Hand-over note: tracked pool cleaning robot, after the visit to the customer

The customer is a consumer brand for garden pools. It sells under its own name and has everything made under contract. It wants a corded robot for families who won't brush and vacuum by hand. Volume is 20,000 a year. It sits in the middle of their range: cost matters, but returns for leaks would hurt more.

What it must do:
- Clean floor, walls and waterline of pools up to 10 x 5 m and 2.5 m deep, unattended, in a two-hour cycle. It finds its own way and travels at least 10 m/min.
- Filter at least 12 m³/h and hold back grit of 0.1 mm.
- Hold 3.5 litres of debris, or 1 kg wet. The owner empties it from above, without tools.
- Sink by itself and settle upright.

Limits:
- Storage bay 470 wide, 420 long, 430 mm high, handle included.
- At most 9 kg dry, without the floating cable.
- Lifting point good for 200 N. Children will haul it in by the cable, so that must take 200 N too.
- IP68 at full depth, in chlorinated or salted water and strong sun.
- A 12 mm test finger must not reach the pump's moving parts, even with the filter out.
- Dealers change worn running parts with a screwdriver.

Given by the customer:
- Supply box on land: 22 V DC, 100 W, 4.5 A, with the start button.
- Floating two-core cable, 8 mm across, 16 m long. It must not wind itself up during a cycle.

Our side: we are a contract maker with moulding, a toolroom, electronics and final assembly. Regular suppliers cover sheet metal, castings, machined parts, profiles, rubber, foam, textiles, springs, plating, printing and packaging.

The designer's answer:

**1. What the pool asks**

- Floor and walls make 50 + 30 × 2.5 = 125 m². A brush 319 mm long at 10 m/min sweeps 383 m² in two hours, three times the area, so a simple zigzag will do.
- 12 m³/h is 3.3 litres a second.
- 2.5 m of water presses with 24.5 kPa on anything sealed.
- The other load cases are 200 N on the handle, 200 N on the cable, and a stalled track.

**2. Basket in front, machinery behind**

A pump above the filter would make a short water path, but it would have to come off before the debris could. So the basket hangs in a well under a hinged lid, and pump and drive stand behind it.

- Water enters a 150 × 22 slot in the floor, lifts a flap, and leaves through five mesh panels.
- The basket's side section up to its flange, about 230 cm², times 21 cm of width, leaves over 4 litres after the inlet's hump.
- The windows total about 0.10 m², so water crosses the mesh at only 33 mm/s.
- Two flat handles lift the basket. Folded down, a lobe on each locks under a lug of the well.

**3. One sealed block**

Both motors and the board share one tub of glass-filled PBT, which swells little in water. A motor inside the roller would fit its 51 mm bore, but needs a second sealed can and a way in for its leads.

- The cover closes on 3 mm cord in a groove 2.3 deep, a squeeze of 23 %, under twelve screws.
- Each shaft passes two greased twin-lip seals.
- The pump motor takes 22 × 3.5 = 77 W and gives 0.2 N m × 288 rad/s = 58 W. About 19 W are left as heat, most of which leaves through its aluminium flange, which the water touches.

**4. One drive motor and a track that starts late**

Two drive motors would steer freely, but add 0.41 kg and another wet shaft to seal. One motor is enough if a reversal turns the robot.

- The right wheels are keyed to the rollers. The left ones run free on fixed bushes.
- An arm on the rear roller picks up a dog in its left wheel after 300° of lost motion.
- Meanwhile the right track runs 2π × 40 × 300/360 = 209 mm. Over 390 mm between tracks, that is a swing of 31°.

**5. From motor to floor**

The motor's axis is 94.9 mm from the rear roller's. A direct pair at 2.23:1 would need a roller gear of 66 mm radius on an axle only 44 above the floor. An idler solves that: 13, 37 and 29 teeth, module 2, all acetal because they run wet.

- **Torque:** the controller holds the motor to 0.9 A, where it gives about 1.35 N m. At 1.25 A a stall would load it with 1.9, over its rated 1.5. 1.35 N m × 2.23, less about a tenth, mostly in the shaft's seals, gives 2.7 N m, or 68 N at the 40 mm pitch radius. Grip gives out long before that.
- **Teeth:** 2.7 N m puts 93 N on them: 93 / (8 × 2 × 0.35) = 17 MPa.
- **Shaft:** the same 2.7 N m loads the pinion with 99 N, 25 mm outside the bearing. That bends the 10 mm stainless shaft with 25 MPa.
- **Speed:** 45 rpm gives 11.3 m/min.

**6. Pump and wall grip**

An axial impeller throws the water up through the top, so the jet presses the robot onto floor or wall.

- Four blades of 58 mm pitch at 2,750 rpm would move 2.7 m/s without slip. 12 m³/h through the 2,840 mm² annulus needs 1.2 m/s.
- At that flow the jet pushes with 3.33 kg/s × 1.17 m/s = 3.9 N. Two soft skirts, 4 mm over the floor, add suction.
- Sixteen pins and four bosses ring the intake, at most 10.5 mm apart. The grille's cells are under 11 mm.

**7. Brushes that give way**

Stiff bristles would lift the tracks. The brush fins are soft, 1 mm thick, and reach 7 mm past the tracks. About 1.5 N should fold one roller's fins, against an estimated 3.5 N on the lighter axle with the pump running. In still water the robot stands on its fins.

**8. Sinking upright**

A steel strip of 300 × 32 × 5 low in the chassis weighs 3.3 N under water. Two foam floats high in the nose lift about as much. They add almost nothing to the sinking weight, but act 106 mm apart in height, which rights the robot with up to 0.35 N m.

**9. Handle and cable**

- The handle is a hollow loop, welded from two halves. Taken as pinned at its legs, the bar sees 200 × 254 / 4 = 12.7 N m on about 2,100 mm³, or 6 MPa. Where each leg leaves its heel, 100 N at 64 mm bends about 830 mm³ with 8 MPa. The rear screw of each foot takes about 230 N.
- A two-piece clamp grips the cable, and its flange bears under the shell. As long as the grip holds, no pull reaches the socket.
- A floating slip ring, 3 m along the cable, lets out the twist. Whoever hauls from the land side pulls through it, so it and its plugs are bought for 200 N.

**10. Making it at 20,000 a year**

- **Injection moulding** for nearly all plastic pieces. Walls are mostly 2.5 to 3 mm with draft, and slides form the cross holes. ASA takes the sun on shell, deck and handle; ABS makes chassis and supports; polycarbonate the lid; polypropylene the basket; acetal the wheels, bushes and gears; TPU the tracks.
- **Slotted screw holes** between shell and chassis point at one centre, so unequal shrinkage can't shift the shell.
- **Extrusion, sawn:** the twelve-sided PVC roller tubes, whose flats carry the torque.
- **Die casting, then boring and coating:** the pump flange.
- **Turning, milling and grinding:** the drive shaft, in 316.
- **Stamping:** the ballast.
- **Pressed EPDM** for flaps, skirts and throat seal. **Die-cut polyester** for the mesh, moulded into its frames.

**11. Bought parts and wiring**

- Bought: 36 mm gear motor, 52 mm pump motor, 6900 bearing, shaft seals, O-rings, M12 power socket and plug, slip ring, stainless screws and pins.
- The board hangs under the block's cover. It senses the pump's current, to stop it in air, and the drive's, to tell a wall.
- Its three plugs differ, so none fits another's socket. The drive's leads have a service loop, so they are plugged in with the cover beside the tub.

**12. Assembly and service**

1. Build the motor block complete, with impeller, duct and pinion.
2. Fit drain flap, skirts, throat seal, ballast and floats to the chassis. Lower the block and slide it 17 mm right, so the drive's nose enters its hole.
3. Plug in the cable and screw on the shell with deck and handle.
4. Fit idler, geared plug and right support. Push the rollers in from the left, then fit the left support.
5. Add pulleys, wheels, tracks, discs and side covers.
6. Clip in the grille, hinge the lid, drop in the basket, connect the swivel.

A track comes off after six screws. Brushes need the left support off too.

**13. Check against the brief**

| Target | Verdict |
|---|---|
| 470 × 420 × 430 mm | Met: 420 × 370 × 385, on unbent fins |
| 9 kg dry | Met: 7.7 kg |
| 10 m/min | 11.3 at 45 rpm without slip, with the full 22 V; speed at the end of 16 m of cable to be tested. The cable may lose about 2.5 V at most, so we must ask the customer for its core size |
| Pool covered in two hours | To be tested; three passes by area |
| 12 m³/h | To be tested |
| Grit of 0.1 mm | Mesh met: 120 threads a cm leave under 0.083 mm. Leakage past the basket's seams to be tested |
| 3.5 litres, 1 kg | Volume met; handles to be tested |
| Emptied from above without tools | Met |
| Walls and waterline | To be tested; grip is the limit, not torque. Holding 3 N of weight with 3.9 N of jet alone takes a friction of 0.77, so the skirts' suction must be worked out first |
| Sinks upright | To be tested |
| 200 N on handle | 8 MPa by hand with an even grip; lower half to be proof-tested |
| 200 N on cable | Flange: 200 / (π × 26.6 × 3.4) = 0.7 MPa of shear at its root in a straight pull; its bending and a slanting pull still to be worked out. Grip on the jacket, slip ring and its plugs to be tested |
| IP68 at 2.5 m | To be tested |
| Pool water and strong sun | To be tested; the outer ABS pieces (chassis, latch, side covers, grille, swivel) stand sun less well than ASA, and go over to it if they fade or crack |
| 12 mm finger | Gaps met, under 11 mm; a hard push on the intake's pins, free at their tips, to be tested |
| Screwdriver service | Met for tracks, wheels, brushes and gears; missed for the shaft seals, which are pressed in. Dealers get the whole motor block as a tested exchange unit, which a screwdriver frees, though it is a dearer spare, to which the customer has yet to agree |
| Cable doesn't wind up | To be tested |
| 100 W, 4.5 A | To be tested. The controller holds the drive to 0.9 A, even at a stall: 3.5 + 0.9 = 4.4 A leaves 0.1 A for the board, and costs only torque that the grip can't use. The gear motor's rated 1.0 A would leave nothing, and a limit of 1.25 A would draw 4.75 A at a stall. Whether the pump stays within 3.5 A when a full basket chokes it must still be measured; at its peak of 0.25 N m it would take about 4.4 A, so the controller has to limit it too |
| Middle price | Not costed |

Weak spots that stay open:
- The robot sinks with only about 3 N, and trapped air may take up to 2 N of that. The shell needs more vents where air collects, and so do the lid and the chassis's hollow columns; heavier ballast would cost grip on the walls.
- The basket's handles are 2.4 mm thick and may yield at about 17 N sideways. Their webs must be made thicker.
- The open lid may yield at about 33 N on its edge. The robot should tip first, but not if someone holds it, so the lid's stop and hinge must be strengthened.

design.py (build123d, millimetres) builds the pieces and their assembly, and ends with product, the parts list, where each made piece names the folder of its shop programs. Its other words: bodies: what moves as one, the first standing still; joins: how the copies of a body hold; joints: a tree, each at 0 in the pose drawn; after: joints that move first; holds_by: the pair that keeps a setting, or hand, or load; stops: copies that meet at the end of a range; couples: gears, screws, belts and cables; followers: pushed along until they touch; rolls: how it runs on the floor; cables: drawn only; order: each copy with the way it comes from, and how far; show: about six seconds of the product at work; comes_out: pulls right out; along: threaded on before the wire is fixed; pushed: stays until it is moved on; bends: pressed aside as the other moves; limbs: a latch, tab or flap that bends as part of its piece; yearly: how many are made in a year; spec: the ratings, loads, sizes and flows of such a product; drives: what moves each axis. Part 1 of 4:

FILE: design.py
"""X across, y to the rear, z up."""

import math
from functools import cache

from build123d import *


WALL = 3
THIN = 2.5
DRAFT = 1
PLAY = 0.3  # wet running fits, on the diameter
CORNER_R, RIB_R = 1.5, 0.8  # inside corners between walls, and at the roots of ribs and bosses
SHUT_OFF = 4  # the lean of a window's edge along which a mould's halves shut on each other

# Thread-forming screws and their bosses
SCREW_D, PILOT, CLEAR, BOSS_D, PILOT_DEPTH = 3.9, 3.1, 4.3, 8.8, 11.5
SMALL_D, SMALL_PILOT, SMALL_CLEAR, SMALL_BOSS_D = 2.9, 2.3, 3.2, 6.4
HEAD_WELL = 9.6
WELD_LIP, WELD_STEP = 1.2, 1.5  # width and height of the lip in a welded seam
SEAM_BREAK = 0.4  # blunts the edges where the handle's slanting seam meets its walls
KNURL_BITE = 0.08  # how much smaller a knurled pin's hole is

# Running gear; places on the side are (y, z)
AXLE_Y, AXLE_Z = 134, 44  # the tracks reach past the body at both ends, and meet a wall first
FRONT_AXLE, REAR_AXLE = (-AXLE_Y, AXLE_Z), (AXLE_Y, AXLE_Z)
TRACK_X, TRACK_WIDTH = 195, 30
CLEAT, BAND, TOOTH = 2, 3.5, 3  # layers of the track, from the outside in
TOOTH_WIDTH, TOOTH_ROOT, TOOTH_TIP, CLEAT_GAP = 23, 4.4, 2.8, 2.2
PITCH_DEPTH = 4  # pitch line under the cleats' tops
WHEEL_TEETH = 28
TRACK_STRETCH = 1.3  # the track is drawn this far into its wheels: it is 1 % short, and stretched on it has their pitch and pulls with 25 N
WHEEL_R = AXLE_Z - CLEAT - BAND
PULLEY_R, PULLEY_FROM, PULLEY_TO, STUB_D = 16.5, 181, 203, 11
UPPER_PULLEY = (45, 114)  # gives the loop 90 pitches
ROAD_ROLLERS = [(y, CLEAT + BAND + TOOTH + PULLEY_R) for y in (-52, 0)]
PULLEYS = [UPPER_PULLEY, *ROAD_ROLLERS]
COVER_POST = (0, 66)
STUBS = [*PULLEYS, COVER_POST]
TRACK_LOOP = [(*FRONT_AXLE, AXLE_Z), (*REAR_AXLE, AXLE_Z), (*UPPER_PULLEY, PULLEY_R + TOOTH + BAND + CLEAT)]

# Stations along x, from the middle outward
ROLLER_END, SIDE_X, PLATE_X, PLATE_OUT = 159.5, 163, 173.5, 176
TUBE_ROOM, SPIGOT = 2, 22  # each plug is located by its own bush; a tube butts on its right plug, and has this room on its left one
JOURNAL_END, HEXAGON_END, STUB_END, HEAD_X, COVER_X = 192, 202, 203.5, 206.2, 207
JOURNAL_D, HEXAGON, BUSH_D, BUSH_FLANGE, BUSH_KEY = 24, 18, 30, 2, 4
JOURNAL_R, BUSH_MOUTH = 1.2, 0.8  # a journal's root, and the chamfer in the bush that clears it
SUPPORT_R, PLUG_COLLAR, GEAR_COLLAR, FLOOD_D, FLOOD_PCD = 36, 64, 53.6, 6, 38
ROLLER_TIP = HEXAGON_END - RIB_R  # a plug stops short of its socket's rounded floor, which leaves room for a gate's vestige
SIDE_BOSSES = [(-56, 80), (-26, 32), (16, 100), (36, 28)]

# Steering. The right wheels are keyed to the rollers. The left ones turn on fixed bushes, and the rear one is driven by an arm
# that meets a dog. On each reversal the left track waits for 300 degrees, and the right one runs 210 alone: a swing of 31 degrees.
# With the pump off the tracks are clear of the floor and a reversal gives no swing, so the controller can add swings up to any turn.
FREE_HUB = (187.3, 201)  # from and to, along x
DOG_ANGLE, DOG_R, ARM_ANGLE, ARM_R, ARM_THICK = 24, 20, 36, 30, 4
LOST_MOTION = 360 - DOG_ANGLE - ARM_ANGLE

# Brushes
BRUSH_R, SLEEVE_R, FIN = 51, 31, 1  # the soft fins reach past the tracks; 1.5 N folds a roller's, and the running pump loads the lighter axle with 3.5 N
# Heights are taken from the tracks' underside. The fins are drawn unbent, so the robot stands on their tips, this much higher,
# as it does in still water; on land, or with the pump running, they fold and it settles on its tracks
RIDE_HEIGHT = BRUSH_R - AXLE_Z
TUBE_FLATS, TUBE_SIDES, SLEEVE_GRIP = 56, 12, 0.6
MIDDLE_BRUSH = 170
END_BRUSH = ROLLER_END - MIDDLE_BRUSH / 2
END_ROWS, END_SKEW, SLIT, MIDDLE_ROWS, NOTCH, NOTCH_PITCH = 24, 9, (2, 11), 16, (6, 9), 44

# Gear train. It runs wet, so all three gears are acetal, which doesn't swell; 2.7 N m at the roller bends the pinion's teeth with 17 MPa
MODULE, BACKLASH, ROOT_FILLET, GEAR_X, GEAR_WIDTH = 2, 0.4, 0.6, 164, 8
PINION_TEETH, IDLER_TEETH, ROLLER_TEETH, SHIFT = 13, 37, 29, 0.3  # the idler is shifted in by as much as its mates are shifted out
PINION = (80, 122)
IDLER_STUB_D, IDLER_SLEEVE_D, PINION_FLATS = 10, 12, 6
IDLER_HUB, IDLER_END = 18, GEAR_X + GEAR_WIDTH
IDLER_GATE = (10.6, 4)  # the gate's pad beside the hub: its distance from the axis, and its diameter
CHEEK_INSET, CASE_FRONT, CHEEK_HOLE = 1.5, 26, GEAR_COLLAR + 1.6  # the gear case: the chassis' cheek behind it, a rib of the support before it

# Skin: right half in plan, front to rear. x, y at the crease; x, y at the top edge; lean of the chassis under the crease
SKIN = [
    (0, -176, 0, -158, 0.4), (50, -174.7, 42, -157.5, 0.4), (90, -171.7, 78, -155, 0.4), (122, -167, 103, -148.5, 0.38),
    (145, -158.5, 121, -137.5, 0.33), (160, -147, 132.5, -123, 0.26), (170, -128.5, 139.5, -103, 0.17), (176, -102, 143, -79, 0.11),
    (179, -60, 144.5, -48, 0.09), (180, 0, 145, 0, 0.08), (179, 60, 144, 50, 0.08), (176, 100, 141.5, 85, 0.09),
    (169, 128, 138, 111, 0.12), (157, 148, 130, 134, 0.15), (135, 164, 114, 148, 0.17), (95, 173.5, 82, 155.5, 0.18),
    (50, 175.8, 42, 158.5, 0.18), (0, 176, 0, 159, 0.18)]
CROWN, EDGE_R = 1.5, 3
CREASE_KNEE, CREASE_SLOPE = (28, 190), 16
SEAT_AT, SEAT_SLOPE = (-50, 256), 15  # the plane on which the lid shuts
RIDGE_Y, DECK_SLOPE = 52, 16
RIDGE_Z = SEAT_AT[1] + (RIDGE_Y - SEAT_AT[0]) * math.tan(math.radians(SEAT_SLOPE))

# Chassis
FLOOR_Z, FLOOR_Y, ROOF_Z, ARCH_R = 12, 69, 103, 58
SIDE_RECESS = [(-200, 78), (40, 147), (90, 147), (200, 48)]
INLET_Y, INLET_LENGTH, INLET_WIDTH = -14, 150, 22
DRAIN_Y, DRAIN_WIDTH, DRAIN_PITCH, DRAIN_COUNT = 48, 16, 32, 6
THROAT_TOP, THROAT_WALL, THROAT_R, LIP_PRESS = 42, 3.2, 6, 0.6  # the throat's seal is drawn unbent, this far into the basket
SKIRT_YS, SKIRT_Z, SKIRT_LENGTH, SKIRT_BLADE, SKIRT_FINGERS, SKIRT_PLUGS = (-39, 11), 4, 300, 1, 15, 7
SPRUE_AT = (0, 2.5, AXLE_Z - SUPPORT_R + CHEEK_INSET)
POSTS = [(side * 108, -124, 202) for side in (1, -1)]  # screwed from the well, with the basket out
TOWERS = [(side * 70, 168.5, CREASE_KNEE[1] - 1.3) for side in (1, -1)]  # screwed from below, behind the rear roller
TOWER_D, TOWER_DRAFT = 15, 1.3
# Sockets and screw holes between shell and chassis are slots that point at the middle of the four: they centre the shell, however each piece shrinks
SLOT_SOCKET, SLOT_CLEAR, SLOT_TRAVEL = 9.1, 4.5, 1.4
FLOAT_POSTS, FLOAT_SIZE, FLOAT_FLOOR = [(-42, -134), (42, -134)], (82, 44, 52), 12
BALLAST_Y, BALLAST_Z, BALLAST_SIZE, BALLAST_SCREW_X, BALLAST_HOLE = -49, 23, (300, 32, 5), 125, 6
FLAP, PLUG_D, PLUG_PITCH, PLUG_COUNT, PLUG_OFFSET = 1.5, 4, 44, 4, 21

# Well and basket. Outlines are (half width, front, rear, front radius, rear chamfer), along the seat
WELL, RIM, LEDGE = (130.5, -99, 93, 58, 13), 3.1, -19
WELL_MOUTH = (115, -82, 85.5, 40, 3)
BASKET_COLLAR = (112.5, -79.5, 82.5, 38, 2)
BASKET_FLANGE = (124, -94.5, 89, 50, 12)
BASKET_Z, BASKET_FLOOR, BASKET_LEAN, BASKET_FRONT_LEAN = 30, (107, -54, 24), 1.2, 21
BASKET_INLET_Z, HUMP_ROOM = 50, 11
TOP_FRAME, TOP_UNDER, TOP_THICK = (113, -83.5, 82, 38, 1), -6, 3
TOP_WINDOWS, TOP_BAR, TOP_COLUMNS = (105, -74.5, 73.5, 30, 3), 6, 4
# An apron under the top stiffens it against the flow, and laps inside the collar when it lifts; it leaves the tongues free, and its back leans as the collar does
APRON_DEPTH, APRON_WALL, APRON_BACK, APRON_GAP = 8, 1.7, 3, 112
TOP_HINGE, TOP_KNUCKLE_X, TOP_PIN, TOP_OPEN = (85.5, -4.5), 104, (3, 14), 115
CATCH_X, CATCH_LENGTH, CATCH_V, CATCH_BARB, CATCH_BEND = 41, 22, -80.6, 0.8, 3.5
MESH, MESH_LAP, TOP_MESH_END_LAP = 0.1, 3, 1.5
LEVER_X, LEVER_WIDTH, LEVER_PIVOT, LEVER_NOSE, LEVER_TOP, LEVER_STUD_D, LEVER_UP = 124.5, 7, (66, -9.5), -9, 6.5, 5.8, 105
LEVER_BOSS_D = 8  # its end is the shoulder that keeps a handle out under its lug; a flat level with the collar clears the basket's top
RIM_END = -12  # where the basket's ribbed rim stops before the levers
LOCK_R, LOCK_ANGLE, LOCK_X, LOCK_REACH, LOCK_V = 12, 41, 123, (7.2, 12), 81  # lobe, slope of the lug's normal, the lug's tip, its ends behind the pivot and on the seat
CHOCK_X, CHOCK_WIDTH, CHOCK_PLAY = 66, 2, 0.2  # two ribs low in the well's front keep the basket back, under the lugs; their tops lead it in

# Lid and latch, in the seat's frame (x, v up the slope, w off it)
HINGE, HINGE_BLOCK, HINGE_PIN, LID_OPEN, STOP_TOP = (110, 8), (72, 98), (4, 45), 109, 300
LID_HALF, LID_NARROW, LID_FRONT, LID_CORNER, LID_TOP, LID_PANEL = 140.5, 137.5, -109.5, 62, 15, 2
LID_EDGE = [(0.3, 0, 0.8, 2.3), (4.4, 0.9, 0.9, 2.2), (10.2, 6, 1.8, 1.7), (LID_TOP, 16.5, THIN, 0.8)]  # height and inset outside; how much lower and further in the inside lies
KNUCKLES = [(HINGE_BLOCK[0] - 9.3, HINGE_BLOCK[0] - 0.3), (HINGE_BLOCK[1] + 0.3, HINGE_BLOCK[1] + 8.3)]
HINGE_PIN_X = HINGE_BLOCK[0] - 7.5
KNUCKLE = [(HINGE[0] + v, HINGE[1] + w, *r) for v, w, *r in ((-4.4, -4.6, 4.2), (4.4, -4.6, 4.2), (5.6, 6.9), (-4.8, 6.9))]  # its third corner is the heel
LID_RIB, LID_RIB_EDGE, LID_GATE = (115, -82, 150, 36, 1), -2.5, (0, 2)
LATCH_HALF, TAB_HALF, LATCH_TIP, LATCH_REAR, LATCH_UNDER = 58, 55, -117, -83, 4.5
LATCH_V, LATCH_SCREW_X, LATCH_PEG_X, LATCH_SCREW_SEAT = -90, 47, 26, LATCH_UNDER + 0.4
HOOK_XS, HOOK_V, HOOK, HOOK_BARB, HOOK_CATCH, HOOK_TIP, HOOK_BEND = (37, 57), -104.1, 1.1, 1.1, -5.5, -9.6, 6.5
EDGE_SLOTS, EDGE_SLOT, RIM_RECESS = [(17, -108.2, 1), (82, -105, 9)], (6, 2.2, 1.3), (22, 33, 1)  # x, v and angle; length, width and depth; from, to and depth

# Deck and handle
DECK, DECK_FRONT, CELL_PITCH, CELL_WEB = 2.8, 66, 8.2, 1.5
CABLE_LOOP = [((71, 128, 300), (-1, -0.3, 4)), ((26, 112, 376), (-4, -1, 3)), ((-30, 104, 393), (-1, -0.1, 0)), ((-142, 96, 370), (-3, 0, -1)),
              ((-230, 104, 283), (-1, 0.3, -2)), ((-320, 170, 90), (-1, 0.3, -2))]
DECK_CELLS, DECK_BOSS = [(side * i, j) for side in (1, -1) for i, j in ((14, 1), (16, 7))], 7  # the cells under which a boss hangs, and how far
VENT_CELLS, VENT_D = [(side * i, j) for side in (1, -1) for i, j in ((12, 0), (15, 8))], 6  # the open cells under which air leaves the shell as the robot sinks
CABLE_AT, CABLE_D, CABLE_SEAT_Z = (80, 130), 8, 252
RELIEF_D, RELIEF_HEIGHT, RELIEF_HOLE = 26.6, 16, 27
RELIEF_FLANGE, RELIEF_EAR, RELIEF_SCREW, RELIEF_GRIP, RELIEF_BITE = 33, 18.5, (9.2, -8.4), 14, 0.4
HANDLE_ROOT, HANDLE_SLOPE, HANDLE_HALF, HANDLE_LEG = (79, 276), 45, 137, 20
HANDLE_LENGTH, HANDLE_BAR = 128, 34
HANDLE_SECTION = [(0, 0), (0.5, 6), (2, 11), (4.5, 14.5), (7.5, 16)]  # inset, height over the seam
HANDLE_SCREWS = [(side * (HANDLE_HALF - HANDLE_LEG / 2), y) for side in (1, -1) for y in (85, 95)]
HEEL_END = 101

# Pump
PUMP_AT, GRILLE_Z, GRILLE_R, GRILLE_RING, GRILLE_VANES = (-30, 102), 291, 36, 40, 8
DUCT_R, DUCT_Z, DUCT_PCD, GUARD_PINS = 31, 233, 85, 5
DUCT_HOLE, DUCT_SEAL, DUCT_SQUEEZE = 70, (77, 69, 4), 1.3  # a collar of the shell stands on a foam ring round the duct
IMPELLER_Z, IMPELLER_HUB, IMPELLER_BLADES, IMPELLER_PITCH, IMPELLER_SWEEP, TIP_GAP = 244, 15, 4, 58, 68, 1.5

# Motor block
TUB_X, TUB_Y, TUB_R, TUB_DRAFT = (-81, 105.4), (44, 151), 10, 0.6
TUB_TOP, TUB_FLOOR, TUB_TROUGH, TUB_STEP = 208, 109, 96, (90, 104)
TUB_FLANGE, COVER_END, CORD, GROOVE_OFFSET = 5.2, 13, 3, 0.8
TUB_END_SCREWS = (49.5, 110.5)  # either side of the drive's collar
TUB_SCREWS = [*((x, y) for x in (-62, -12, 38, 88) for y in (TUB_Y[0] - 7.5, TUB_Y[1] + 7.5)), *((x, y) for x in (TUB_X[0] - 7.5, TUB_X[1] + 7.5) for y in TUB_END_SCREWS)]
TUB_RIBS = (-37, 13, 63)
TUB_FEET = [(x, y) for x in (-68, 88) for y in (114, 138)]
MOTOR_FACE_X, COLLAR_END, COLLAR_R, COLLAR_BORE = 101, 117.4, 23.5, 38
CARRIER_EARS = [(29 * math.cos(math.radians(a)), 29 * math.sin(math.radians(a))) for a in (55, 125)]
NOSE_D, BEARING_X, SEAL_X = 31.6, 140, 148  # the pinion passes the nose's hole, and comes out with the block
SHAFT_D, SHAFT_FLAT, DRIVE_D = 8, 7, 10  # the motors' shafts, and the drive shaft
SEAT_D, SEAT_WIDTH, SEALS, BEARING_WIDTH = 22, 7, 2, 6  # lip seals 8 and 10 x 22 x 7, two to a shaft with grease between them; bearing 6900
BEARING_SEAT, SEAL_GRIP = SEAT_D + 0.03, 0.2  # the bearing floats in its seat, and the gearbox locates the shaft
COUPLING_D, COUPLING_BORE, COUPLING_FROM, COUPLING_TO, COUPLING_DRILL, SET_SCREW_X = 16, 8.03, 106.5, 127, 6, 114
SET_SCREW = 5
SHAFT_BODY_D, SHAFT_END, SHAFT_TAP_DEPTH, SHAFT_DRILL_DEPTH = 13, 171.8, 9, 11
GEARBOX_D, GEARBOX_LENGTH, GEARBOX_PCD, DRIVE_CAN, GEARBOX_SHAFT = 36, 39.5, 28, 57, 20
COUPLING_DEPTH = MOTOR_FACE_X + GEARBOX_SHAFT - COUPLING_FROM  # the gearbox's shaft bottoms in it
FLANGE_D, FLANGE_THICK, FLANGE_PCD, FLANGE_HUB, FLANGE_RING = 86, 4, 74, 30, (54, 2.5)
FLANGE_FLAT, FLANGE_SEAT, SLINGER = 42.3, SEAT_D + 0.05, (24, SHAFT_D - 0.4, 2)  # the seat has room for its coat
PUMP_CAN_D, PUMP_CAN, PUMP_PLATE, PUMP_PILOT, PUMP_SHAFT_TOP = 52, 82, 2, 3, 256
FLANGE_BORE_DEPTH = PUMP_PILOT + 0.2 + SEALS * SEAT_WIDTH  # the motor's pilot backs the seals
PANEL_AT, PANEL_THREAD, PANEL_FLATS, PANEL_HEIGHT = (42, 130), 16, 19, 16  # the supply's panel socket: M12 power connector, in a hole for M16
ELBOW_Z, ELBOW_REACH, ELBOW_TURN = 28, 32, -45  # its angled plug
BOARD_AT, BOARD_SIZE, BOARD_CORNER, BOARD_THICK, BOARD_POST = (58, 84), (80, 58), 3, 1.6, 10
BOARD_HOLES = [(sx * (BOARD_SIZE[0] / 2 - 4.5), sy * (BOARD_SIZE[1] / 2 - 4.5)) for sx in (1, -1) for sy in (1, -1)]
# x, y, pitch and poles. JST VH with two and with three poles, and JST XH: no plug fits another's socket
BOARD_PLUGS = {"supply": (14, -21, 3.96, 2), "pump": (-16, -21, 3.96, 3), "drive": (-14, 21, 2.5, 2)}
PLUG_HEIGHT, LEAD_D, THIN_LEAD_D = 10, 2.2, 1.6  # leads of 1 and 0.34 mm2

# Swivel
SWIVEL_AT, SWIVEL_R, SWIVEL_HALF = (-370, -20), 32, 46
SLIP_RING_D, SLIP_RING_FLAT, SLIP_RING_HALF, SOCKET_D, SOCKET_END, PLUG_END = 26, 24.5, 43, 18, 62, 104

SEAT = Plane((0, *SEAT_AT), x_dir=(1, 0, 0), z_dir=(0, -math.sin(math.radians(SEAT_SLOPE)), math.cos(math.radians(SEAT_SLOPE))))
LID = SEAT.location * Pos(0, *HINGE) * Rot(X=-LID_OPEN) * Pos(0, -HINGE[0], -HINGE[1])
SIDE = Plane.YZ
UP, DOWN = (0, 0, 1), (0, 0, -1)


def tan(degrees):
    return math.tan(math.radians(degrees))


def cos(degrees):
    return math.cos(math.radians(degrees))


def sin(degrees):
    return math.sin(math.radians(degrees))


def polar(r, degrees):
    return r * cos(degrees), r * sin(degrees)


def bearing_of(a, b):
    """Direction from a to b, in degrees."""
    return math.degrees(math.atan2(b[1] - a[1], b[0] - a[0]))


def round_about(at, d, count, start=0):
    return [(at[0] + x, at[1] + y) for x, y in (polar(d / 2, start + 360 * k / count) for k in range(count))]


def row(pitch, count):
    return [(k - (count - 1) / 2) * pitch for k in range(count)]


# ---------------------------------------------------------------- sketches


def facing_up(edges):
    face = Face(Wire(edges))
    return face if face.normal_at().Z > 0 else -face


def contour(*corners):
    """A sketch through corners (x, y), or (x, y, radius) where they are rounded."""
    points, stops = [Vector(c[:2]) for c in corners], []
    for k, c in enumerate(corners):
        p = points[k]
        a, b = (points[k - 1] - p).normalized(), (points[(k + 1) % len(points)] - p).normalized()
        r, half = c[2] if len(c) > 2 else 0, a.get_angle(b) / 2
        stops.append((p + a * (r / tan(half)), p + (a + b).normalized() * (r / sin(half) - r), p + b * (r / tan(half))) if r else (p,))
    edges = []
    for stop, following in zip(stops, stops[1:] + stops[:1]):
        if len(stop) == 3:
            edges.append(Edge.make_three_point_arc(*stop))
        edges.append(Edge.make_line(stop[-1], following[0]))
    return facing_up(edges)


def both_sides(*corners):
    """The corners of a right half, and their mirror images."""
    return [*corners, *((-c[0], *c[1:]) for c in corners[::-1] if c[0])]


def patch(x0, x1, y0, y1, r=0, inset=0):
    x0, x1, y0, y1 = min(x0, x1) + inset, max(x0, x1) - inset, min(y0, y1) + inset, max(y0, y1) - inset
    return contour(*((x, y, r and r - inset) for x, y in ((x0, y0), (x1, y0), (x1, y1), (x0, y1))))


def disc(d, at=(0, 0)):
    return Face(Wire.make_circle(d / 2, Plane((*at, 0))))


def prism_section(flats, sides, r=0):
    return contour(*((*corner, r) for corner in round_about((0, 0), flats / cos(180 / sides), sides, 180 / sides)))


def flatted(d, across):
    """A shaft's section with one flat, toward +x."""
    x = across - d / 2
    y = math.sqrt(d * d / 4 - x * x)
    return facing_up([Edge.make_three_point_arc((x, y), (-d / 2, 0), (x, -y)), Edge.make_line((x, -y), (x, y))])


def two_flats(d, across):
    """A shaft's section with flats toward +x and -x."""
    return (disc(d) & patch(-across / 2, across / 2, -d, d)).face()


def half_section(*corners):
    """Corners (radius, z), ready to revolve about Z."""
    return Plane.XZ * contour(*corners)


def tray(sizes, inset=0):
    """Well and basket outline: round in front, chamfered behind."""
    half, front, rear, r, cut = sizes
    half, front, rear = half - inset, front + inset, rear - inset
    return contour(*both_sides((half, front, r - inset), (half, rear - cut), (half - cut, rear)))


def wraps(circles):
    """For circles (x, y, r) in anticlockwise order: the angles at which a taut band meets and leaves each."""
    leave = [bearing_of(a, b) - math.degrees(math.acos((a[2] - b[2]) / math.dist(a[:2], b[:2]))) for a, b in zip(circles, circles[1:] + circles[:1])]
    return [(leave[k - 1], leave[k - 1] + (leave[k] - leave[k - 1]) % 360) for k in range(len(circles))]


def hull(circles, inset=0):
    arcs = [[Vector(x, y) + Vector(polar(r - inset, a)) for a in (a0, (a0 + a1) / 2, a1)] for (x, y, r), (a0, a1) in zip(circles, wraps(circles))]
    return facing_up([e for arc, following in zip(arcs, arcs[1:] + arcs[:1]) for e in (Edge.make_three_point_arc(*arc), Edge.make_line(arc[2], following[0]))])


def sector(inner, outer, angle, inset=0):
    """A straight-sided wedge about +x."""
    return contour(*((r, side * (r * tan(angle / 2) - inset / cos(angle / 2))) for side in (-1, 1) for r in (inner + inset, outer - inset)[::-side]))


def gear_radii(teeth, shift):
    """Root, pitch and tip."""
    return [MODULE * (teeth / 2 + height) for height in (shift - 1.25, 0, shift + 1)]


def gear_section(teeth, shift):
    """Involute teeth, 20 degrees, with rounded roots; one of them on +x."""
    root, pitch, tip = gear_radii(teeth, shift)
    base, foot = pitch * cos(20), root + ROOT_FILLET
    involute = lambda r: math.degrees(math.tan(a := math.acos(min(base / r, 1))) - a)
    half = lambda r: math.degrees((math.pi * MODULE - BACKLASH + 4 * shift * MODULE * tan(20)) / 4 / pitch) + involute(pitch) - involute(r)
    low, toe = max(base, foot), half(foot) + math.degrees(ROOT_FILLET / root)
    edges = []
    for turn in (360 * k / teeth for k in range(teeth)):
        for side in (1, -1):
            at = lambda r: polar(r, turn + side * half(r))
            edges.append(Edge.make_three_point_arc(at(low), at((low + tip) / 2), at(tip)))
            edges += [Edge.make_line(at(low), at(foot))] if low > foot else []
            edges.append(Edge.make_tangent_arc(at(foot), -Vector(at(foot)), polar(root, turn + side * toe)))
        edges += [Edge.make_line(*(polar(r, turn + a) for a in ends)) for r, ends in ((tip, (-half(tip), half(tip))), (root, (toe, 360 / teeth - toe)))]
    return facing_up(edges)


# ---------------------------------------------------------------- features


def peg(d, base, tip, draft=DRAFT):
    """A boss or core pin, d across at its base, that narrows toward its tip."""
    way = Vector(tip) - Vector(base)
    return Solid.make_cone(d / 2, d / 2 - way.length * tan(draft), way.length, Plane(base, z_dir=way))


def round_peg(d, base, tip, r, draft=DRAFT):
    """A core whose tip is rounded, so that it leaves no notch."""
    core = peg(d, base, tip, draft)
    return core.fillet(r, core.edges().filter_by(GeomType.CIRCLE).sort_by_distance(tip)[:1])


def rod(d, start, end):
    way = Vector(end) - Vector(start)
    return Solid.make_cylinder(d / 2, way.length, Plane(start, z_dir=way))


def pilot(mouth, way, depth=PILOT_DEPTH, d=PILOT):
    """The hole in which a screw forms its thread."""
    return peg(d + depth * tan(0.6), Vector(mouth) - Vector(way) * 0.01, Vector(mouth) + Vector(way) * depth, 0.6)


def brick(x0, x1, y0, y1, z0, z1):
    return Solid.make_box(abs(x1 - x0), abs(y1 - y0), abs(z1 - z0), Plane((min(x0, x1), min(y0, y1), min(z0, z1))))


def pad(x0, x1, y0, y1, z0, z1, r=0, draft=DRAFT):
    """A rib, pad or pocket that narrows from z0 toward z1."""
    sections = [Pos(Z=z) * patch(x0, x1, y0, y1, r, abs(z - z0) * tan(draft)) for z in (z0, z1)]
    return Solid.make_loft([s.outer_wire() for s in sections], ruled=True)


def centring_slot(d, at, z0, z1):
    """A socket or screw hole between shell and chassis, d across."""
    middle = (0, (POSTS[0][1] + TOWERS[0][1]) / 2)
    outline = hull([(side * SLOT_TRAVEL / 2, 0, d / 2) for side in (1, -1)])
    return Solid.extrude(Pos(*at, z0) * Rot(Z=bearing_of(middle, at)) * outline, (0, 0, z1 - z0))


def across(*corners, reach=250):
    """A side view (y, z), drawn through the whole width."""
    return Solid.extrude(SIDE.offset(-reach) * contour(*corners), (2 * reach, 0, 0))


def level(height):
    """The seat's plane, raised plumb by height."""
    return Pos(Z=height) * SEAT.location


def upright(sizes, low, high, low_inset=0, high_inset=0):
    """A plumb wall's solid between two planes that slope as the seat does."""
    return Solid.make_loft([(level(h) * tray(sizes, inset)).outer_wire() for h, inset in ((low, low_inset), (high, high_inset))], ruled=True)


def plumb(x0, x1, v0, v1, low, high, inset=0):
    """The same for a rectangle, which narrows by inset toward high."""
    return Solid.make_loft([(level(h) * patch(x0, x1, v0, v1, inset=d)).outer_wire() for h, d in ((low, 0), (high, inset))], ruled=True)


def in_seat(x, v, w):
    return SEAT.from_local_coords((x, v, w))


def side_view(v, height):
    """(y, z) of the point that lies plumb over the seat's v."""
    return tuple(in_seat(0, v, 0) + (0, 0, height))[1:]


# ---------------------------------------------------------------- skin


def crease_z(y):
    return CREASE_KNEE[1] - max(CREASE_KNEE[0] - y, 0) * tan(CREASE_SLOPE)


def top_z(y):
    return RIDGE_Z - max((RIDGE_Y - y) * tan(SEAT_SLOPE), (y - RIDGE_Y) * tan(DECK_SLOPE))


def crease_line(lift=0):
    return [(-260, crease_z(-260) + lift), (CREASE_KNEE[0], CREASE_KNEE[1] + lift, 120), (260, CREASE_KNEE[1] + lift)]


def skin_section(z, depth, above):
    """The skin's outline at height z, depth inside it, above or below the crease."""
    rows = [*SKIN[::-1], *((-x, y, -tx, ty, lean) for x, y, tx, ty, lean in SKIN[1:-1])]
    crease = [Vector(r[:2]) for r in rows]
    points, run = [], [0]
    for k, (x, y, tx, ty, lean) in enumerate(rows):
        before, after = (crease[k] - crease[k - 1]), (crease[(k + 1) % len(rows)] - crease[k])
        along = before.normalized() * after.length + after.normalized() * before.length
        out = Vector(-along.Y, along.X).normalized()
        if above:
            rise, step = top_z(ty) - crease_z(y), Vector(tx - x, ty - y)
            f, lean = (z - crease_z(y)) / rise, step.dot(out) / rise
            point = crease[k] + step * f + out * (4 * CROWN * f * (1 - f))
        else:
            point = crease[k] + out * (lean * (z - crease_z(y)))
        points.append(point - out * (depth * math.hypot(1, lean)) + Vector(0, 0, z))
        run.append(run[-1] + after.length)
    return Face(Wire([Edge.make_spline(points, periodic=True, parameters=run)]))


@cache
def shell_form(depth):
    """The shell's outside (depth 0), or the room that lies depth inside it."""
    drop = depth / cos(SEAT_SLOPE)
    with BuildPart() as form:
        loft([skin_section(z, depth, True) for z in (120, 205, 290)])
        add(across(*crease_line(-depth), (260, top_z(260) - drop), (RIDGE_Y, RIDGE_Z - drop, 40 - depth), (-260, top_z(-260) - drop)), mode=Mode.INTERSECT)
        if depth in (0, WALL):
            skin = form.faces().filter_by(GeomType.BSPLINE)[0]
            fillet([e for e in skin.edges() if all(abs((e @ t).Z + drop - top_z((e @ t).Y)) < 3 for t in (0, 0.5, 1))], CORNER_R if depth else EDGE_R)
    return form.part


def hinge_at():
    return in_seat(0, *HINGE)


def stop_y(z):
    """Just behind the back of the open lid, at height z."""
    back = LID_OPEN - SEAT_SLOPE - 90
    return hinge_at().Y + (LID_TOP + 0.5 - HINGE[1]) / cos(back) + (z - hinge_at().Z) * tan(back)


def hook_slot(side, more=0, set_back=0):
    """Its front face leads the barb in, and ends in the edge that the barb catches under."""
    rows = ((RIM + 1, HOOK_V - 2.4, 0), (HOOK_CATCH - 0.6, HOOK_V + 1.3, 0.12), (-15 - more, HOOK_V + 1.3 + set_back, 0.3))
    x0, x1 = side * (HOOK_XS[0] - 2 - more), side * (HOOK_XS[1] + 2 + more)
    return Solid.make_loft([(level(h) * patch(x0, x1, front - more, WELL[1] + 2, inset=inset)).outer_wire() for h, front, inset in rows], ruled=True)


def lock_slope(more=0, raised=0):
    """Side view of the ends of a lock lug's sloping underside."""
    pivot = in_seat(0, *LEVER_PIVOT)
    return [(pivot.Y + y, pivot.Z + raised + (LOCK_R + 0.25 - y * cos(LOCK_ANGLE)) / sin(LOCK_ANGLE)) for y in (LOCK_REACH[0] - more, LOCK_REACH[1] + more)]


def lock_lug(side):
    (front, rear), z = lock_slope(), in_seat(0, *LEVER_PIVOT).Z
    return across(front, rear, (rear[0] - 0.05, z + 13), (front[0] + 0.05, z + 13)) & pad(side * LOCK_X, side * (WELL[0] + 2), -50, 100, z - 22, z + 14, draft=0.6)


def lock_way(side, x0, x1, more, raised=0):
    """The way by which the core reaches a lock lug's underside. It widens downward, and begins at x0 on the lug's level."""
    (front, rear), z = lock_slope(more, raised), in_seat(0, *LEVER_PIVOT).Z
    low, lean = z - 20 - raised, tan(SHUT_OFF)
    way = across(front, rear, (rear[0] + (rear[1] - low) * lean, low), (front[0] - (front[1] - low) * lean, low))
    return way & pad(side * (x0 - 36 * lean), side * 200, -50, 100, z - 22, z + 14, draft=SHUT_OFF) & pad(0, side * x1, -50, 100, z - 22, z + 14, draft=0.6)


def chock(side):
    face, back, x = BASKET_FLANGE[1] - CHOCK_PLAY, WELL[1] - 1, side * CHOCK_X
    corners = ((back, LEDGE - 1), (face, LEDGE - 1), (face - 0.1, LEDGE + 5), (back, LEDGE + 12))
    return across(*(side_view(v, h) for v, h in corners)) & plumb(x - CHOCK_WIDTH / 2, x + CHOCK_WIDTH / 2, back - 1, face + 1, LEDGE - 2, LEDGE + 13, 0.25)


def make_shell():
    hinge = hinge_at()
    with BuildPart() as block:  # hinge block, cored from below
        barrel = [(hinge.Y - 10, RIDGE_Z - 4), (hinge.Y + 5.6, RIDGE_Z - 4), (hinge.Y + 5, hinge.Z + 5, 4.8), (hinge.Y - 4, hinge.Z + 5, 4.8)]
        add(across(*barrel))
        add(pad(*HINGE_BLOCK, hinge.Y - 20, hinge.Y + 20, RIDGE_Z - 5, hinge.Z + 6), mode=Mode.INTERSECT)
    collar = DUCT_Z + WALL + DUCT_SEAL[2] - DUCT_SQUEEZE
    with BuildPart() as well_wall:  # it flares into the top
        add(upright(WELL, 0.05 - WALL / cos(SEAT_SLOPE), -1, -5.6, -5.6))
        add(upright(WELL, LEDGE - WALL, -2, -2.9, -3.57))
        fillet(well_wall.edges(Select.NEW), CORNER_R)
    with BuildPart() as room:  # all that hangs from the top is left out of the room
        add(shell_form(WALL))
        add(well_wall.part, mode=Mode.SUBTRACT)
        add(peg(DUCT_HOLE + 4.4, (*PUMP_AT, collar), (*PUMP_AT, GRILLE_Z), -0.6), mode=Mode.SUBTRACT)
        fillet(room.edges(Select.NEW), CORNER_R)
        # the strain relief's flange bears on a collar, between two bosses
        add(peg(RELIEF_HOLE + 5, (*CABLE_AT, CABLE_SEAT_Z), (*CABLE_AT, GRILLE_Z), -DRAFT), mode=Mode.SUBTRACT)
        fillet(room.edges(Select.NEW), RIB_R)
        add([peg(SMALL_BOSS_D + 5, (x, y, top_z(y)), (x, y, top_z(y) - DECK_BOSS - THIN)) for x, y in deck_screws()], mode=Mode.SUBTRACT)
        fillet(room.edges(Select.NEW), RIB_R)
    with BuildPart() as well:
        add(upright(WELL, LEDGE, 10, 0.4, -0.1))
        fillet(well.faces().sort_by(Axis(SEAT.origin, SEAT.z_dir))[0].edges(), CORNER_R)
    with BuildPart() as shell:
        add(shell_form(0))
        add(room.part, mode=Mode.SUBTRACT)
        # the well, with its rim, and the ledge that carries the basket
        add(upright(WELL, -1, RIM, -3.6, -3.45))
        add([well.part, upright(WELL_MOUTH, LEDGE - 10, 0)], mode=Mode.SUBTRACT)
        for side in (1, -1):
            add(plumb(side * (WELL_MOUTH[0] - 1), side * (WELL[0] - 1), LEVER_NOSE + 2, LOCK_V, LEDGE - 10, LEDGE + 1), mode=Mode.SUBTRACT)  # room for a lever, and the way down for water from the basket's top
            add([lock_lug(side), chock(side)])
            add(lock_way(side, LOCK_X - 0.5, WELL[0] + 0.6, 0.5), mode=Mode.SUBTRACT)
            lip = across((HOOK_V - 3.2, -1), (HOOK_V - 2.4, HOOK_CATCH), (HOOK_V + 1.6, HOOK_CATCH), (HOOK_V + 1.6, -1))
            add(SEAT * (lip & pad(side * (HOOK_XS[0] - 4), side * (HOOK_XS[1] + 4), -120, -90, 0, HOOK_TIP)))
            add(hook_slot(side), mode=Mode.SUBTRACT)
        add([block.part, block.part.mirror(Plane.YZ)])
        add([pad(side * (HINGE_BLOCK[0] + 3), side * (HINGE_BLOCK[1] - 3), hinge.Y - 4, hinge.Y + 2.6, RIDGE_Z - 8, hinge.Z - 4.6, draft=3) for side in (1, -1)], mode=Mode.SUBTRACT)
        add(rod(HINGE_PIN[0] - KNURL_BITE, (-HINGE_BLOCK[1] - 1, hinge.Y, hinge.Z), (HINGE_BLOCK[1] + 1, hinge.Y, hinge.Z)), mode=Mode.SUBTRACT)
        loft([Pos(Z=z) * patch(-half, half, stop_y(z), stop_y(z) + thick) for z, half, thick in ((RIDGE_Z - 5, 6, 4.4), (STOP_TOP, 5, 2.6))], ruled=True)  # backs the open lid up
        low, heel = ((LID * Pos(0, *corner[:2])).position for corner in KNUCKLE[1:3])
        a, b = (low + (heel - low) * f for f in (0.7, 0.98))
        rest = across((a.Y - 0.2, RIDGE_Z - 4.5), (b.Y + 0.2, RIDGE_Z - 4.5), (b.Y, b.Z), (a.Y, a.Z))
        add([rest & pad(side * (x0 + 0.7), side * (x1 - 0.7), 0, 100, RIDGE_Z - 5, STOP_TOP) for side in (1, -1) for x0, x1 in KNUCKLES])  # the open lid's heels stand here
        # fastenings to the chassis, the deck and the handle
        for x, y, z in POSTS:
            add(peg(HEAD_WELL + 5.6, (x, y, top_z(y) + LEDGE + 2), (x, y, z - 1)) & upright(WELL, LEDGE - 30, LEDGE - 1.5, -5, -5))
            add([peg(HEAD_WELL + 0.2, (x, y, top_z(y) + LEDGE + 3), (x, y, z + WALL)), centring_slot(SLOT_CLEAR, (x, y), z - 2, z + WALL + 1), centring_slot(SLOT_SOCKET, (x, y), z - 2, z)], mode=Mode.SUBTRACT)
        add([peg(BOSS_D + 0.6, (x, y, z + 40), (x, y, z)) & shell_form(WALL / 2) for x, y, z in TOWERS])
        add([pilot(at, UP, 32, PILOT - 0.2) & shell_form(WALL - 0.6) for at in TOWERS], mode=Mode.SUBTRACT)  # cored up to the sloping wall
        for x, y in deck_screws():
            seat = top_z(y) - DECK_BOSS
            add([peg(SMALL_BOSS_D + 0.4, (x, y, top_z(y) + 2), (x, y, seat)), rod(SMALL_CLEAR, (x, y, seat - WALL), (x, y, seat + 1))], mode=Mode.SUBTRACT)
        for side in (1, -1):  # an open box under each heel of the handle takes its moment to the side wall
            inner, low = HANDLE_HALF - HANDLE_LEG + 3, top_z(90) - 18
            add(pad(side * inner, side * 170, 77, 103, RIDGE_Z - 4, low) - pad(side * (inner + 2.3), side * 175, 79.3, 100.7, low - 1, RIDGE_Z) & shell_form(WALL / 2))
        add([peg(BOSS_D - 0.8, (x, y, top_z(y) - 1.5), (x, y, top_z(y) - 4.6)) for x, y in HANDLE_SCREWS])
        add([rod(CLEAR, (x, y, top_z(y) - 6), (x, y, top_z(y) + 2)) for x, y in HANDLE_SCREWS], mode=Mode.SUBTRACT)
        add(peg(DUCT_HOLE, (*PUMP_AT, collar - 1), (*PUMP_AT, GRILLE_Z), -0.6), mode=Mode.SUBTRACT)
        add([peg(SMALL_BOSS_D, at, (*at[:2], GRILLE_Z), -DRAFT).split(deck_level(-1.5), Keep.BOTTOM) for at in relief_screws()])
        add([peg(RELIEF_HOLE, (*CABLE_AT, CABLE_SEAT_Z - 1), (*CABLE_AT, GRILLE_Z), -0.6), *(pilot(at, UP, 7.4, SMALL_PILOT) for at in relief_screws())], mode=Mode.SUBTRACT)
        add([rod(VENT_D, (x, y, top_z(y) - 2 * WALL), (x, y, top_z(y) + 2)) for x, y in under_cells(VENT_CELLS)], mode=Mode.SUBTRACT)
        # small slots along the front edge, and a recess in the rim beside each hook
        length, width, depth = EDGE_SLOT
        for side in (1, -1):
            slots = [Pos(side * x, v) * Rot(Z=side * angle) for x, v, angle in EDGE_SLOTS]
            add([Solid.make_loft([(level(h) * at * patch(-length / 2, length / 2, -width / 2, width / 2, 0.8, inset)).outer_wire() for h, inset in ((1, 0), (-depth, 0.1))], ruled=True) for at in slots], mode=Mode.SUBTRACT)
            add(plumb(side * RIM_RECESS[0], side * RIM_RECESS[1], WELL[1] - 5, WELL[1] - 1.8, RIM + 1, RIM - RIM_RECESS[2], 0.1), mode=Mode.SUBTRACT)
    return shell.part


def deck_level(height=0):
    return Plane((0, RIDGE_Y, RIDGE_Z + height), x_dir=(1, 0, 0), z_dir=(0, sin(DECK_SLOPE), cos(DECK_SLOPE)))


def along_deck(y):
    return (y - RIDGE_Y) / cos(DECK_SLOPE)


def deck_cell(column, place):
    return column * CELL_PITCH * cos(30), along_deck(DECK_FRONT) + (place + 0.7 + column % 2 / 2) * CELL_PITCH


def under_cells(cells):
    return [(x, RIDGE_Y + v * cos(DECK_SLOPE)) for x, v in (deck_cell(*cell) for cell in cells)]


def deck_screws():
    return under_cells(DECK_CELLS)


def relief_screws():
    return [(CABLE_AT[0] + side * RELIEF_EAR, CABLE_AT[1], CABLE_SEAT_Z - 0.2) for side in (1, -1)]


def make_strain_relief():
    """Two of these are screwed together on the cable, whose jacket their ribs bite. Their flange lies under the shell and takes a pull on the cable.
    y runs up the cable from the flange's face, z off the joint."""
    on_cable = lambda d, y0, y1: rod(d, (0, y0, 0), (0, y1, 0))
    between = lambda y0, y1, start=0: pad(-30, 30, y0, y1, start, 30, draft=0.6)
    (x, y), r = RELIEF_SCREW, CABLE_D / 2
    ribs = [corner for at in row(3.4, 3) for corner in ((r, y + at - 1), (r - RELIEF_BITE, y + at - 0.3), (r - RELIEF_BITE, y + at + 0.3), (r, y + at + 1))]
    with BuildPart() as half:
        add(on_cable(RELIEF_D, -1, RELIEF_HEIGHT + 1) & between(-1, RELIEF_HEIGHT))
        ear = Solid.extrude(Plane.XZ.offset(-1) * patch(-4.5, 4.5, 0, RELIEF_EAR + 4, 2), (0, -WALL - 2, 0))
        add([part & between(-WALL - 0.4, 0) for part in (on_cable(RELIEF_FLANGE, -WALL - 1, 1), ear)])
        add([on_cable(CABLE_D + 2 * THIN, -RELIEF_GRIP - 1, -1) & between(-RELIEF_GRIP, 0), pad(-x - 3.6, x + 3.6, 0.5 - RELIEF_GRIP, -1, 0, THIN, 1)])
        add(peg(SMALL_BOSS_D, (x, y, 1), (x, y, 9)))
        add(on_cable(RELIEF_D - 2 * THIN, -1, RELIEF_HEIGHT) & between(-0.5, RELIEF_HEIGHT - THIN, -1), mode=Mode.SUBTRACT)
        add(Solid.revolve(contour((0, -RELIEF_GRIP - 1), (r, -RELIEF_GRIP - 1), *ribs, (r, RELIEF_HEIGHT - 1.5), (r + 2, RELIEF_HEIGHT + 0.5), (0, RELIEF_HEIGHT + 0.5)), 360, Axis.Y), mode=Mode.SUBTRACT)
        add([pilot((x, y, 0), UP, 7.8, SMALL_PILOT), rod(SMALL_CLEAR, (-x, y, -1), (-x, y, WALL))], mode=Mode.SUBTRACT)
        add(pad(-SMALL_CLEAR / 2 - 0.1, SMALL_CLEAR / 2 + 0.1, -WALL - 2, 2, RELIEF_EAR + 5, RELIEF_EAR - SMALL_CLEAR / 2, draft=0.6), mode=Mode.SUBTRACT)
    return half.part


def make_duct_seal():
    return ring(*DUCT_SEAL)


def make_deck():
    foot_x = HANDLE_HALF - HANDLE_LEG - 1.5
    corners = [(foot_x, DECK_FRONT, 3), (foot_x, HEEL_END + 1.5, 3), (134.5, HEEL_END + 1.5, 3), (127, 143, 28), (70, 153.5, 200), (0, 154.5)]
    outline = contour(*both_sides(*((c[0], along_deck(c[1]), *c[2:]) for c in corners)))
    field = Face(outline.outer_wire().offset_2d(-CELL_PITCH / 2 - 1))
    plain = [(*PUMP_AT, GRILLE_R + 6), (*CABLE_AT, RELIEF_HOLE / 2 + 5.5), *((x, y, 1) for x, y in deck_screws())]
    grid = [deck_cell(i, j) for i in range(-18, 19) for j in range(12)]
    cells = [(x, v) for x, v in grid if field.is_inside((x, v, 0)) and all(math.dist((x, RIDGE_Y + v * cos(DECK_SLOPE)), (px, py)) > r for px, py, r in plain)]
    cell = Rot(Z=30) * prism_section(CELL_PITCH - CELL_WEB, 6)
    with BuildPart() as deck:
        extrude(deck_level() * Face(outline.outer_wire(), [(Pos(x, v) * cell).outer_wire() for x, v in cells]), DECK, dir=UP)
        add([peg(SMALL_BOSS_D, (x, y, top_z(y) + 1.2), (x, y, top_z(y) - DECK_BOSS)) for x, y in deck_screws()])
        add([pilot((x, y, top_z(y) - DECK_BOSS), UP, 7.8, SMALL_PILOT) for x, y in deck_screws()], mode=Mode.SUBTRACT)
        holes = [(*PUMP_AT, 2 * GRILLE_R + 1.4), (*CABLE_AT, RELIEF_HOLE + 0.4)]
        add([rod(d, (x, y, DUCT_Z), (x, y, GRILLE_Z)) for x, y, d in holes] + [brick(PUMP_AT[0] - 16, PUMP_AT[0] + 16, 0, PUMP_AT[1], DUCT_Z, GRILLE_Z)], mode=Mode.SUBTRACT)
    return deck.part


def handle_level(height=0):
    return Plane((0, HANDLE_ROOT[0], HANDLE_ROOT[1] + height), x_dir=(1, 0, 0), z_dir=(0, -sin(HANDLE_SLOPE), cos(HANDLE_SLOPE)))


def handle_outline(inset):
    outer, inner, tip, under = HANDLE_HALF - inset, HANDLE_HALF - HANDLE_LEG + inset, HANDLE_LENGTH - inset, HANDLE_LENGTH - HANDLE_BAR + inset
    return contour(*both_sides((inner, under, 18 + inset), (inner, -45 + inset), (outer, -45 + inset), (outer, tip - 46 + 0.72 * inset, 34 - inset), (outer - 27 + 0.42 * inset, tip, 24 - inset)))


@cache
def handle_form(side, depth):
    """The upper (1) or lower (-1) half of the handle's loop, or the room depth inside it."""
    squash = 1 - 1.35 * depth / HANDLE_SECTION[-1][1]
    rows = [(inset + depth * (1 - inset / 12), side * (height * squash - 0.4 * depth * (not height))) for inset, height in HANDLE_SECTION]
    if side < 0 and not depth:
        rows[0] = (0, -SEAM_BREAK)  # the seam's chamfer stands on it
    with BuildPart() as form:
        loft([handle_level(height) * handle_outline(inset) for inset, height in rows])
    return form.part


def make_handle_top():
    with BuildPart() as half:
        add(handle_form(1, 0))
        add(handle_form(1, WALL), mode=Mode.SUBTRACT)
        rebate = WALL - WELD_LIP - 0.2  # its mouth leads the lip in
        rows = ((-SEAM_BREAK, rebate - 2 * SEAM_BREAK), (SEAM_BREAK, rebate), (WELD_STEP + 0.2, rebate))
        loft([handle_level(height) * handle_outline(inset) for height, inset in rows], ruled=True, mode=Mode.SUBTRACT)
        split(bisect_by=deck_level(), keep=Keep.TOP)
    return half.part


def handle_heels(depth):
    """The heels on which the handle stands (depth 0), or the room that lies depth inside them."""
    x0, x1 = HANDLE_HALF - HANDLE_LEG + 0.9 + depth, HANDLE_HALF - 0.9 - depth
    return [pad(side * x0, side * x1, 60, HEEL_END - depth, 300, 260, 3.4 - depth).split(handle_level(depth - 1), Keep.BOTTOM) for side in (1, -1)]


def make_handle_bottom():
    with BuildPart() as room:
        add([handle_form(-1, WALL), *handle_heels(THIN)])
        split(bisect_by=deck_level(WALL), keep=Keep.TOP)
    with BuildPart() as half:
        add(handle_form(-1, 0))
        loft([handle_level(-SEAM_BREAK) * handle_outline(0), handle_level() * handle_outline(SEAM_BREAK)], ruled=True)
        add(handle_heels(0))
        extrude(handle_level(-0.5) * handle_outline(WALL - WELD_LIP - 0.1).cut(handle_outline(WALL - 0.1)), WELD_STEP + 0.5, dir=UP)  # locates the upper half
        split(bisect_by=deck_level(), keep=Keep.TOP)
        add(room.part, mode=Mode.SUBTRACT)
        add([peg(BOSS_D - 0.8, (x, y, top_z(y) + 1.5), (x, y, top_z(y) + 10.5)) for x, y in HANDLE_SCREWS])
        add([pilot((x, y, top_z(y) - 2), UP, 11) for x, y in HANDLE_SCREWS], mode=Mode.SUBTRACT)
    return half.part


# ---------------------------------------------------------------- lid and latch, in the seat's frame


def lid_outline(inset):
    return contour(*both_sides((0, LID_FRONT - 0.5 + inset, 2000), (LID_NARROW - 0.8 - inset, LID_FRONT + 2 + inset, LID_CORNER - inset), (LID_HALF - inset, 140)))

def lid_panel(inset):
    return contour(*both_sides((82 - inset, -72 + inset, 32 - inset), (88 - inset, 92 - inset, 6 - inset)))


def lid_form(depth):
    """The lid's outside (depth 0), or the room that lies depth inside it."""
    f = depth / THIN
    with BuildPart() as form:
        loft([Pos(Z=w - f * drop) * lid_outline(inset + f * more) for w, inset, drop, more in LID_EDGE])
        loft([Pos(Z=w - depth) * lid_panel(inset + 0.72 * depth) for w, inset in ((LID_TOP - 1, -1), (LID_TOP + LID_PANEL, 1.5))], ruled=True)
    return form.part


def make_lid():
    hinge_v, under = HINGE[0], LID_TOP - THIN
    rear = hinge_v + THIN
    with BuildPart() as rib:  # stiffens the lid, holds the basket's top shut, and keeps the lid open over a badly seated basket
        loft([Pos(Z=w) * tray(LID_RIB, inset) for w, inset in ((LID_RIB_EDGE, 0.28), (under + 1, 0))], ruled=True)
        loft([Pos(Z=w) * tray(LID_RIB, inset) for w, inset in ((LID_RIB_EDGE - 1, 1.72), (under + 2, 2))], ruled=True, mode=Mode.SUBTRACT)
        add(across((80, -4), (104, under + 3), (160, under + 3), (160, -4)), mode=Mode.SUBTRACT)
        add(pad(-LATCH_HALF - 2, LATCH_HALF + 2, -120, -60, -4, under + 3), mode=Mode.SUBTRACT)
    with BuildPart() as dam:  # stands over the well's rim behind, so that the pump draws through the basket and not past the hinge
        half, _, back, _, cut = WELL
        line = [(half - cut + 1.7, back + 2.6), (half + 1.7, back - cut + 2.6), (LID_HALF + 5, back - cut + 2.6)]
        band = lambda t: contour(*both_sides(*((x - 0.4 * t, v - t) for x, v in line), *((x + 0.4 * t, v + t) for x, v in line[::-1])))
        loft([Pos(Z=w) * band(t) for w, t in ((RIM + 0.3, 0.75), (under + 1, 0.95))], ruled=True)
        add(lid_form(THIN / 2), mode=Mode.INTERSECT)
    with BuildPart() as lid:
        add(lid_form(0))
        add(lid_form(THIN), mode=Mode.SUBTRACT)
        add([rib.part, dam.part, peg(13, (*LID_GATE, under + LID_PANEL + 0.5), (*LID_GATE, under + LID_PANEL - 0.8), 60)])
        add(Pos(*LID_GATE) * Solid.revolve(half_section((2.5, LID_TOP + 3), (3.2, LID_TOP + 1.2), (4.4, LID_TOP + 1.2), (6, LID_TOP + 3)), 360, Axis.Z), mode=Mode.SUBTRACT)  # dimple round the gate
        # hinge edge: a lip between the shell's blocks, a knuckle on both sides of each
        add(across((hinge_v + 0.3, 4), (rear + 1, 4), (rear + 1, under + 1), (hinge_v - 3, under + 1), (hinge_v - 3, under), (hinge_v, under, CORNER_R), reach=HINGE_BLOCK[0] - 1))
        add(across((hinge_v - 6, 2.5), (rear - 0.2, 2.5), (rear, LID_TOP, 3), (hinge_v - 4, LID_TOP), (hinge_v - 4, 30), (160, 30), (160, -5), (hinge_v - 9, -5)), mode=Mode.SUBTRACT)
        for side in (1, -1):
            loft([Pos(Z=w) * contour((side * 117, rear + 1 - d), (side * 145, 96 - d), (side * 145, 120)) for w, d in ((-1, 0.3), (20, 0))], ruled=True, mode=Mode.SUBTRACT)
            add(pad(side * (HINGE_BLOCK[0] - 0.8), side * (HINGE_BLOCK[1] + 0.8), hinge_v - 9, 130, -1, 20), mode=Mode.SUBTRACT)
            add([across(*KNUCKLE) & pad(side * x0, side * x1, 90, 130, LID_TOP, 0) for x0, x1 in KNUCKLES])
            add(rod(HINGE_PIN[0] + PLAY, (side * (HINGE_PIN_X - 0.3), *HINGE), (side * 115, *HINGE)), mode=Mode.SUBTRACT)
        # seat of the latch
        add(pad(-LATCH_HALF - 0.9, LATCH_HALF + 0.9, -130, HOOK_V + THIN + 1, -1, 20), mode=Mode.SUBTRACT)
        for side in (1, -1):
            add(peg(SMALL_BOSS_D, (side * LATCH_SCREW_X, LATCH_V, under + 1), (side * LATCH_SCREW_X, LATCH_V, LATCH_UNDER + THIN)))
            add(pilot((side * LATCH_SCREW_X, LATCH_V, LATCH_UNDER + THIN), UP, 6.6, SMALL_PILOT), mode=Mode.SUBTRACT)
            add(peg(3, (side * LATCH_PEG_X, LATCH_V, under + 1), (side * LATCH_PEG_X, LATCH_V, LATCH_UNDER)))
    return lid.part


def make_latch():
    top, under, plate = LID_TOP - 0.2, LID_TOP - 0.2 - THIN, LATCH_UNDER + THIN
    catch = HOOK_CATCH  # the barb's ramp starts at the underside of the shell's lip
    step = [(LATCH_TIP, top), (LATCH_TIP, under + 0.2), (HOOK_V - 0.1, under), (HOOK_V + 0.1, LATCH_UNDER), (LATCH_REAR, LATCH_UNDER), (LATCH_REAR, plate), (HOOK_V + THIN, plate), (HOOK_V + THIN - 0.2, top)]
    hook = [(HOOK_V + 0.1, LATCH_UNDER), (HOOK_V, catch), (HOOK_V - HOOK_BARB, catch - HOOK_BARB), (HOOK_V - HOOK_BARB, catch - 1.6), (HOOK_V + 0.1, HOOK_TIP), (HOOK_V + HOOK - 0.05, HOOK_TIP),
            (HOOK_V + HOOK + 0.15, LATCH_UNDER), (HOOK_V + HOOK + 0.15, LATCH_UNDER + 1), (HOOK_V + 0.1, LATCH_UNDER + 1)]
    outline = lambda inset: contour(*both_sides((TAB_HALF - inset, LATCH_TIP + 0.1 + inset, 8), (TAB_HALF - inset, HOOK_V - 3), (LATCH_HALF - inset, HOOK_V - 1.6), (LATCH_HALF - inset, -70)))
    with BuildPart() as latch:
        add(across(*step))
        loft([Pos(Z=w) * outline(inset) for w, inset in ((LATCH_UNDER - 1, 0), (top + 1, 0.2))], ruled=True, mode=Mode.INTERSECT)
        add([across(*hook) & pad(side * HOOK_XS[0], side * HOOK_XS[1], -120, -90, plate, HOOK_TIP - 1) for side in (1, -1)])
        add(pad(1.2 - HOOK_XS[0], HOOK_XS[0] - 1.2, HOOK_V + 2.6, HOOK_V + 4.4, plate - 0.5, RIM + 0.2))  # a lip that closes on the well's rim
        add([rod(SMALL_CLEAR, (x, LATCH_V, 0), (x, LATCH_V, 10)) for x in (LATCH_SCREW_X, -LATCH_SCREW_X, LATCH_PEG_X, -LATCH_PEG_X)], mode=Mode.SUBTRACT)
        add([rod(6, (side * LATCH_SCREW_X, LATCH_V, 0), (side * LATCH_SCREW_X, LATCH_V, LATCH_SCREW_SEAT)) for side in (1, -1)], mode=Mode.SUBTRACT)
    return latch.part


# ---------------------------------------------------------------- chassis


def idler_at():
    to_roller, to_pinion = (MODULE * (IDLER_TEETH + teeth) / 2 for teeth in (ROLLER_TEETH, PINION_TEETH))
    span = math.dist(REAR_AXLE, PINION)
    off = math.degrees(math.acos((to_roller**2 + span**2 - to_pinion**2) / (2 * to_roller * span)))
    y, z = polar(to_roller, bearing_of(REAR_AXLE, PINION) + off)
    return AXLE_Y + y, AXLE_Z + z


def underside(depth):
    """Side view of the floor, and of the arches over the brushes."""
    rear = [(FLOOR_Y - depth, FLOOR_Z + depth, 7 - depth), (FLOOR_Y + 2.5 - depth, ROOF_Z + depth, ARCH_R + depth), (260, ROOF_Z + depth)]
    return [*((-c[0], *c[1:]) for c in rear[::-1]), *rear]


def side_recess(depth, reach=30):
    """The right side support lies in it; its ceiling rises outward."""
    ceiling = lambda lift: contour((-200, -20), (200, -20), *((y, z + lift, 40 if abs(y) < 200 else 0) for y, z in SIDE_RECESS[::-1]))
    lean = Pos(SIDE_X - depth, 0, 80) * Rot(Y=0.2 * depth) * Pos(Z=-80)
    with BuildPart() as recess:
        loft([Pos(X=x) * lean * (SIDE * ceiling(1.3 * depth + x * tan(25))) for x in (0, reach)], ruled=True)
        if depth in (0, WALL):
            fillet(recess.faces().sort_by(Axis.X)[0].edges().filter_by_position(Axis.Z, ROOF_Z - 20, 200), CORNER_R + depth)
    return recess.part


@cache
def chassis_form(depth):
    """The chassis' outside (depth 0), or the room that lies depth inside it."""
    with BuildPart() as form:
        loft([skin_section(z, depth, False) for z in (85, 200)], ruled=True)
        add(brick(-SIDE_X - 0.5 + depth / 2, SIDE_X + 0.5 - depth / 2, -95, 95, 0, 97))
        add(across(*crease_line(depth)[::-1], *underside(depth)), mode=Mode.INTERSECT)
        add([side_recess(depth), side_recess(depth).mirror(Plane.YZ)], mode=Mode.SUBTRACT)
    return form.part


def flap_plugs(y, count=PLUG_COUNT):
    return [(x, y) for x in row(PLUG_PITCH, count)]


def inlet_sides(more=0):
    return [-INLET_LENGTH / 2 - more, INLET_LENGTH / 2 + more, INLET_Y - INLET_WIDTH / 2 - more, INLET_Y + INLET_WIDTH / 2 + more]
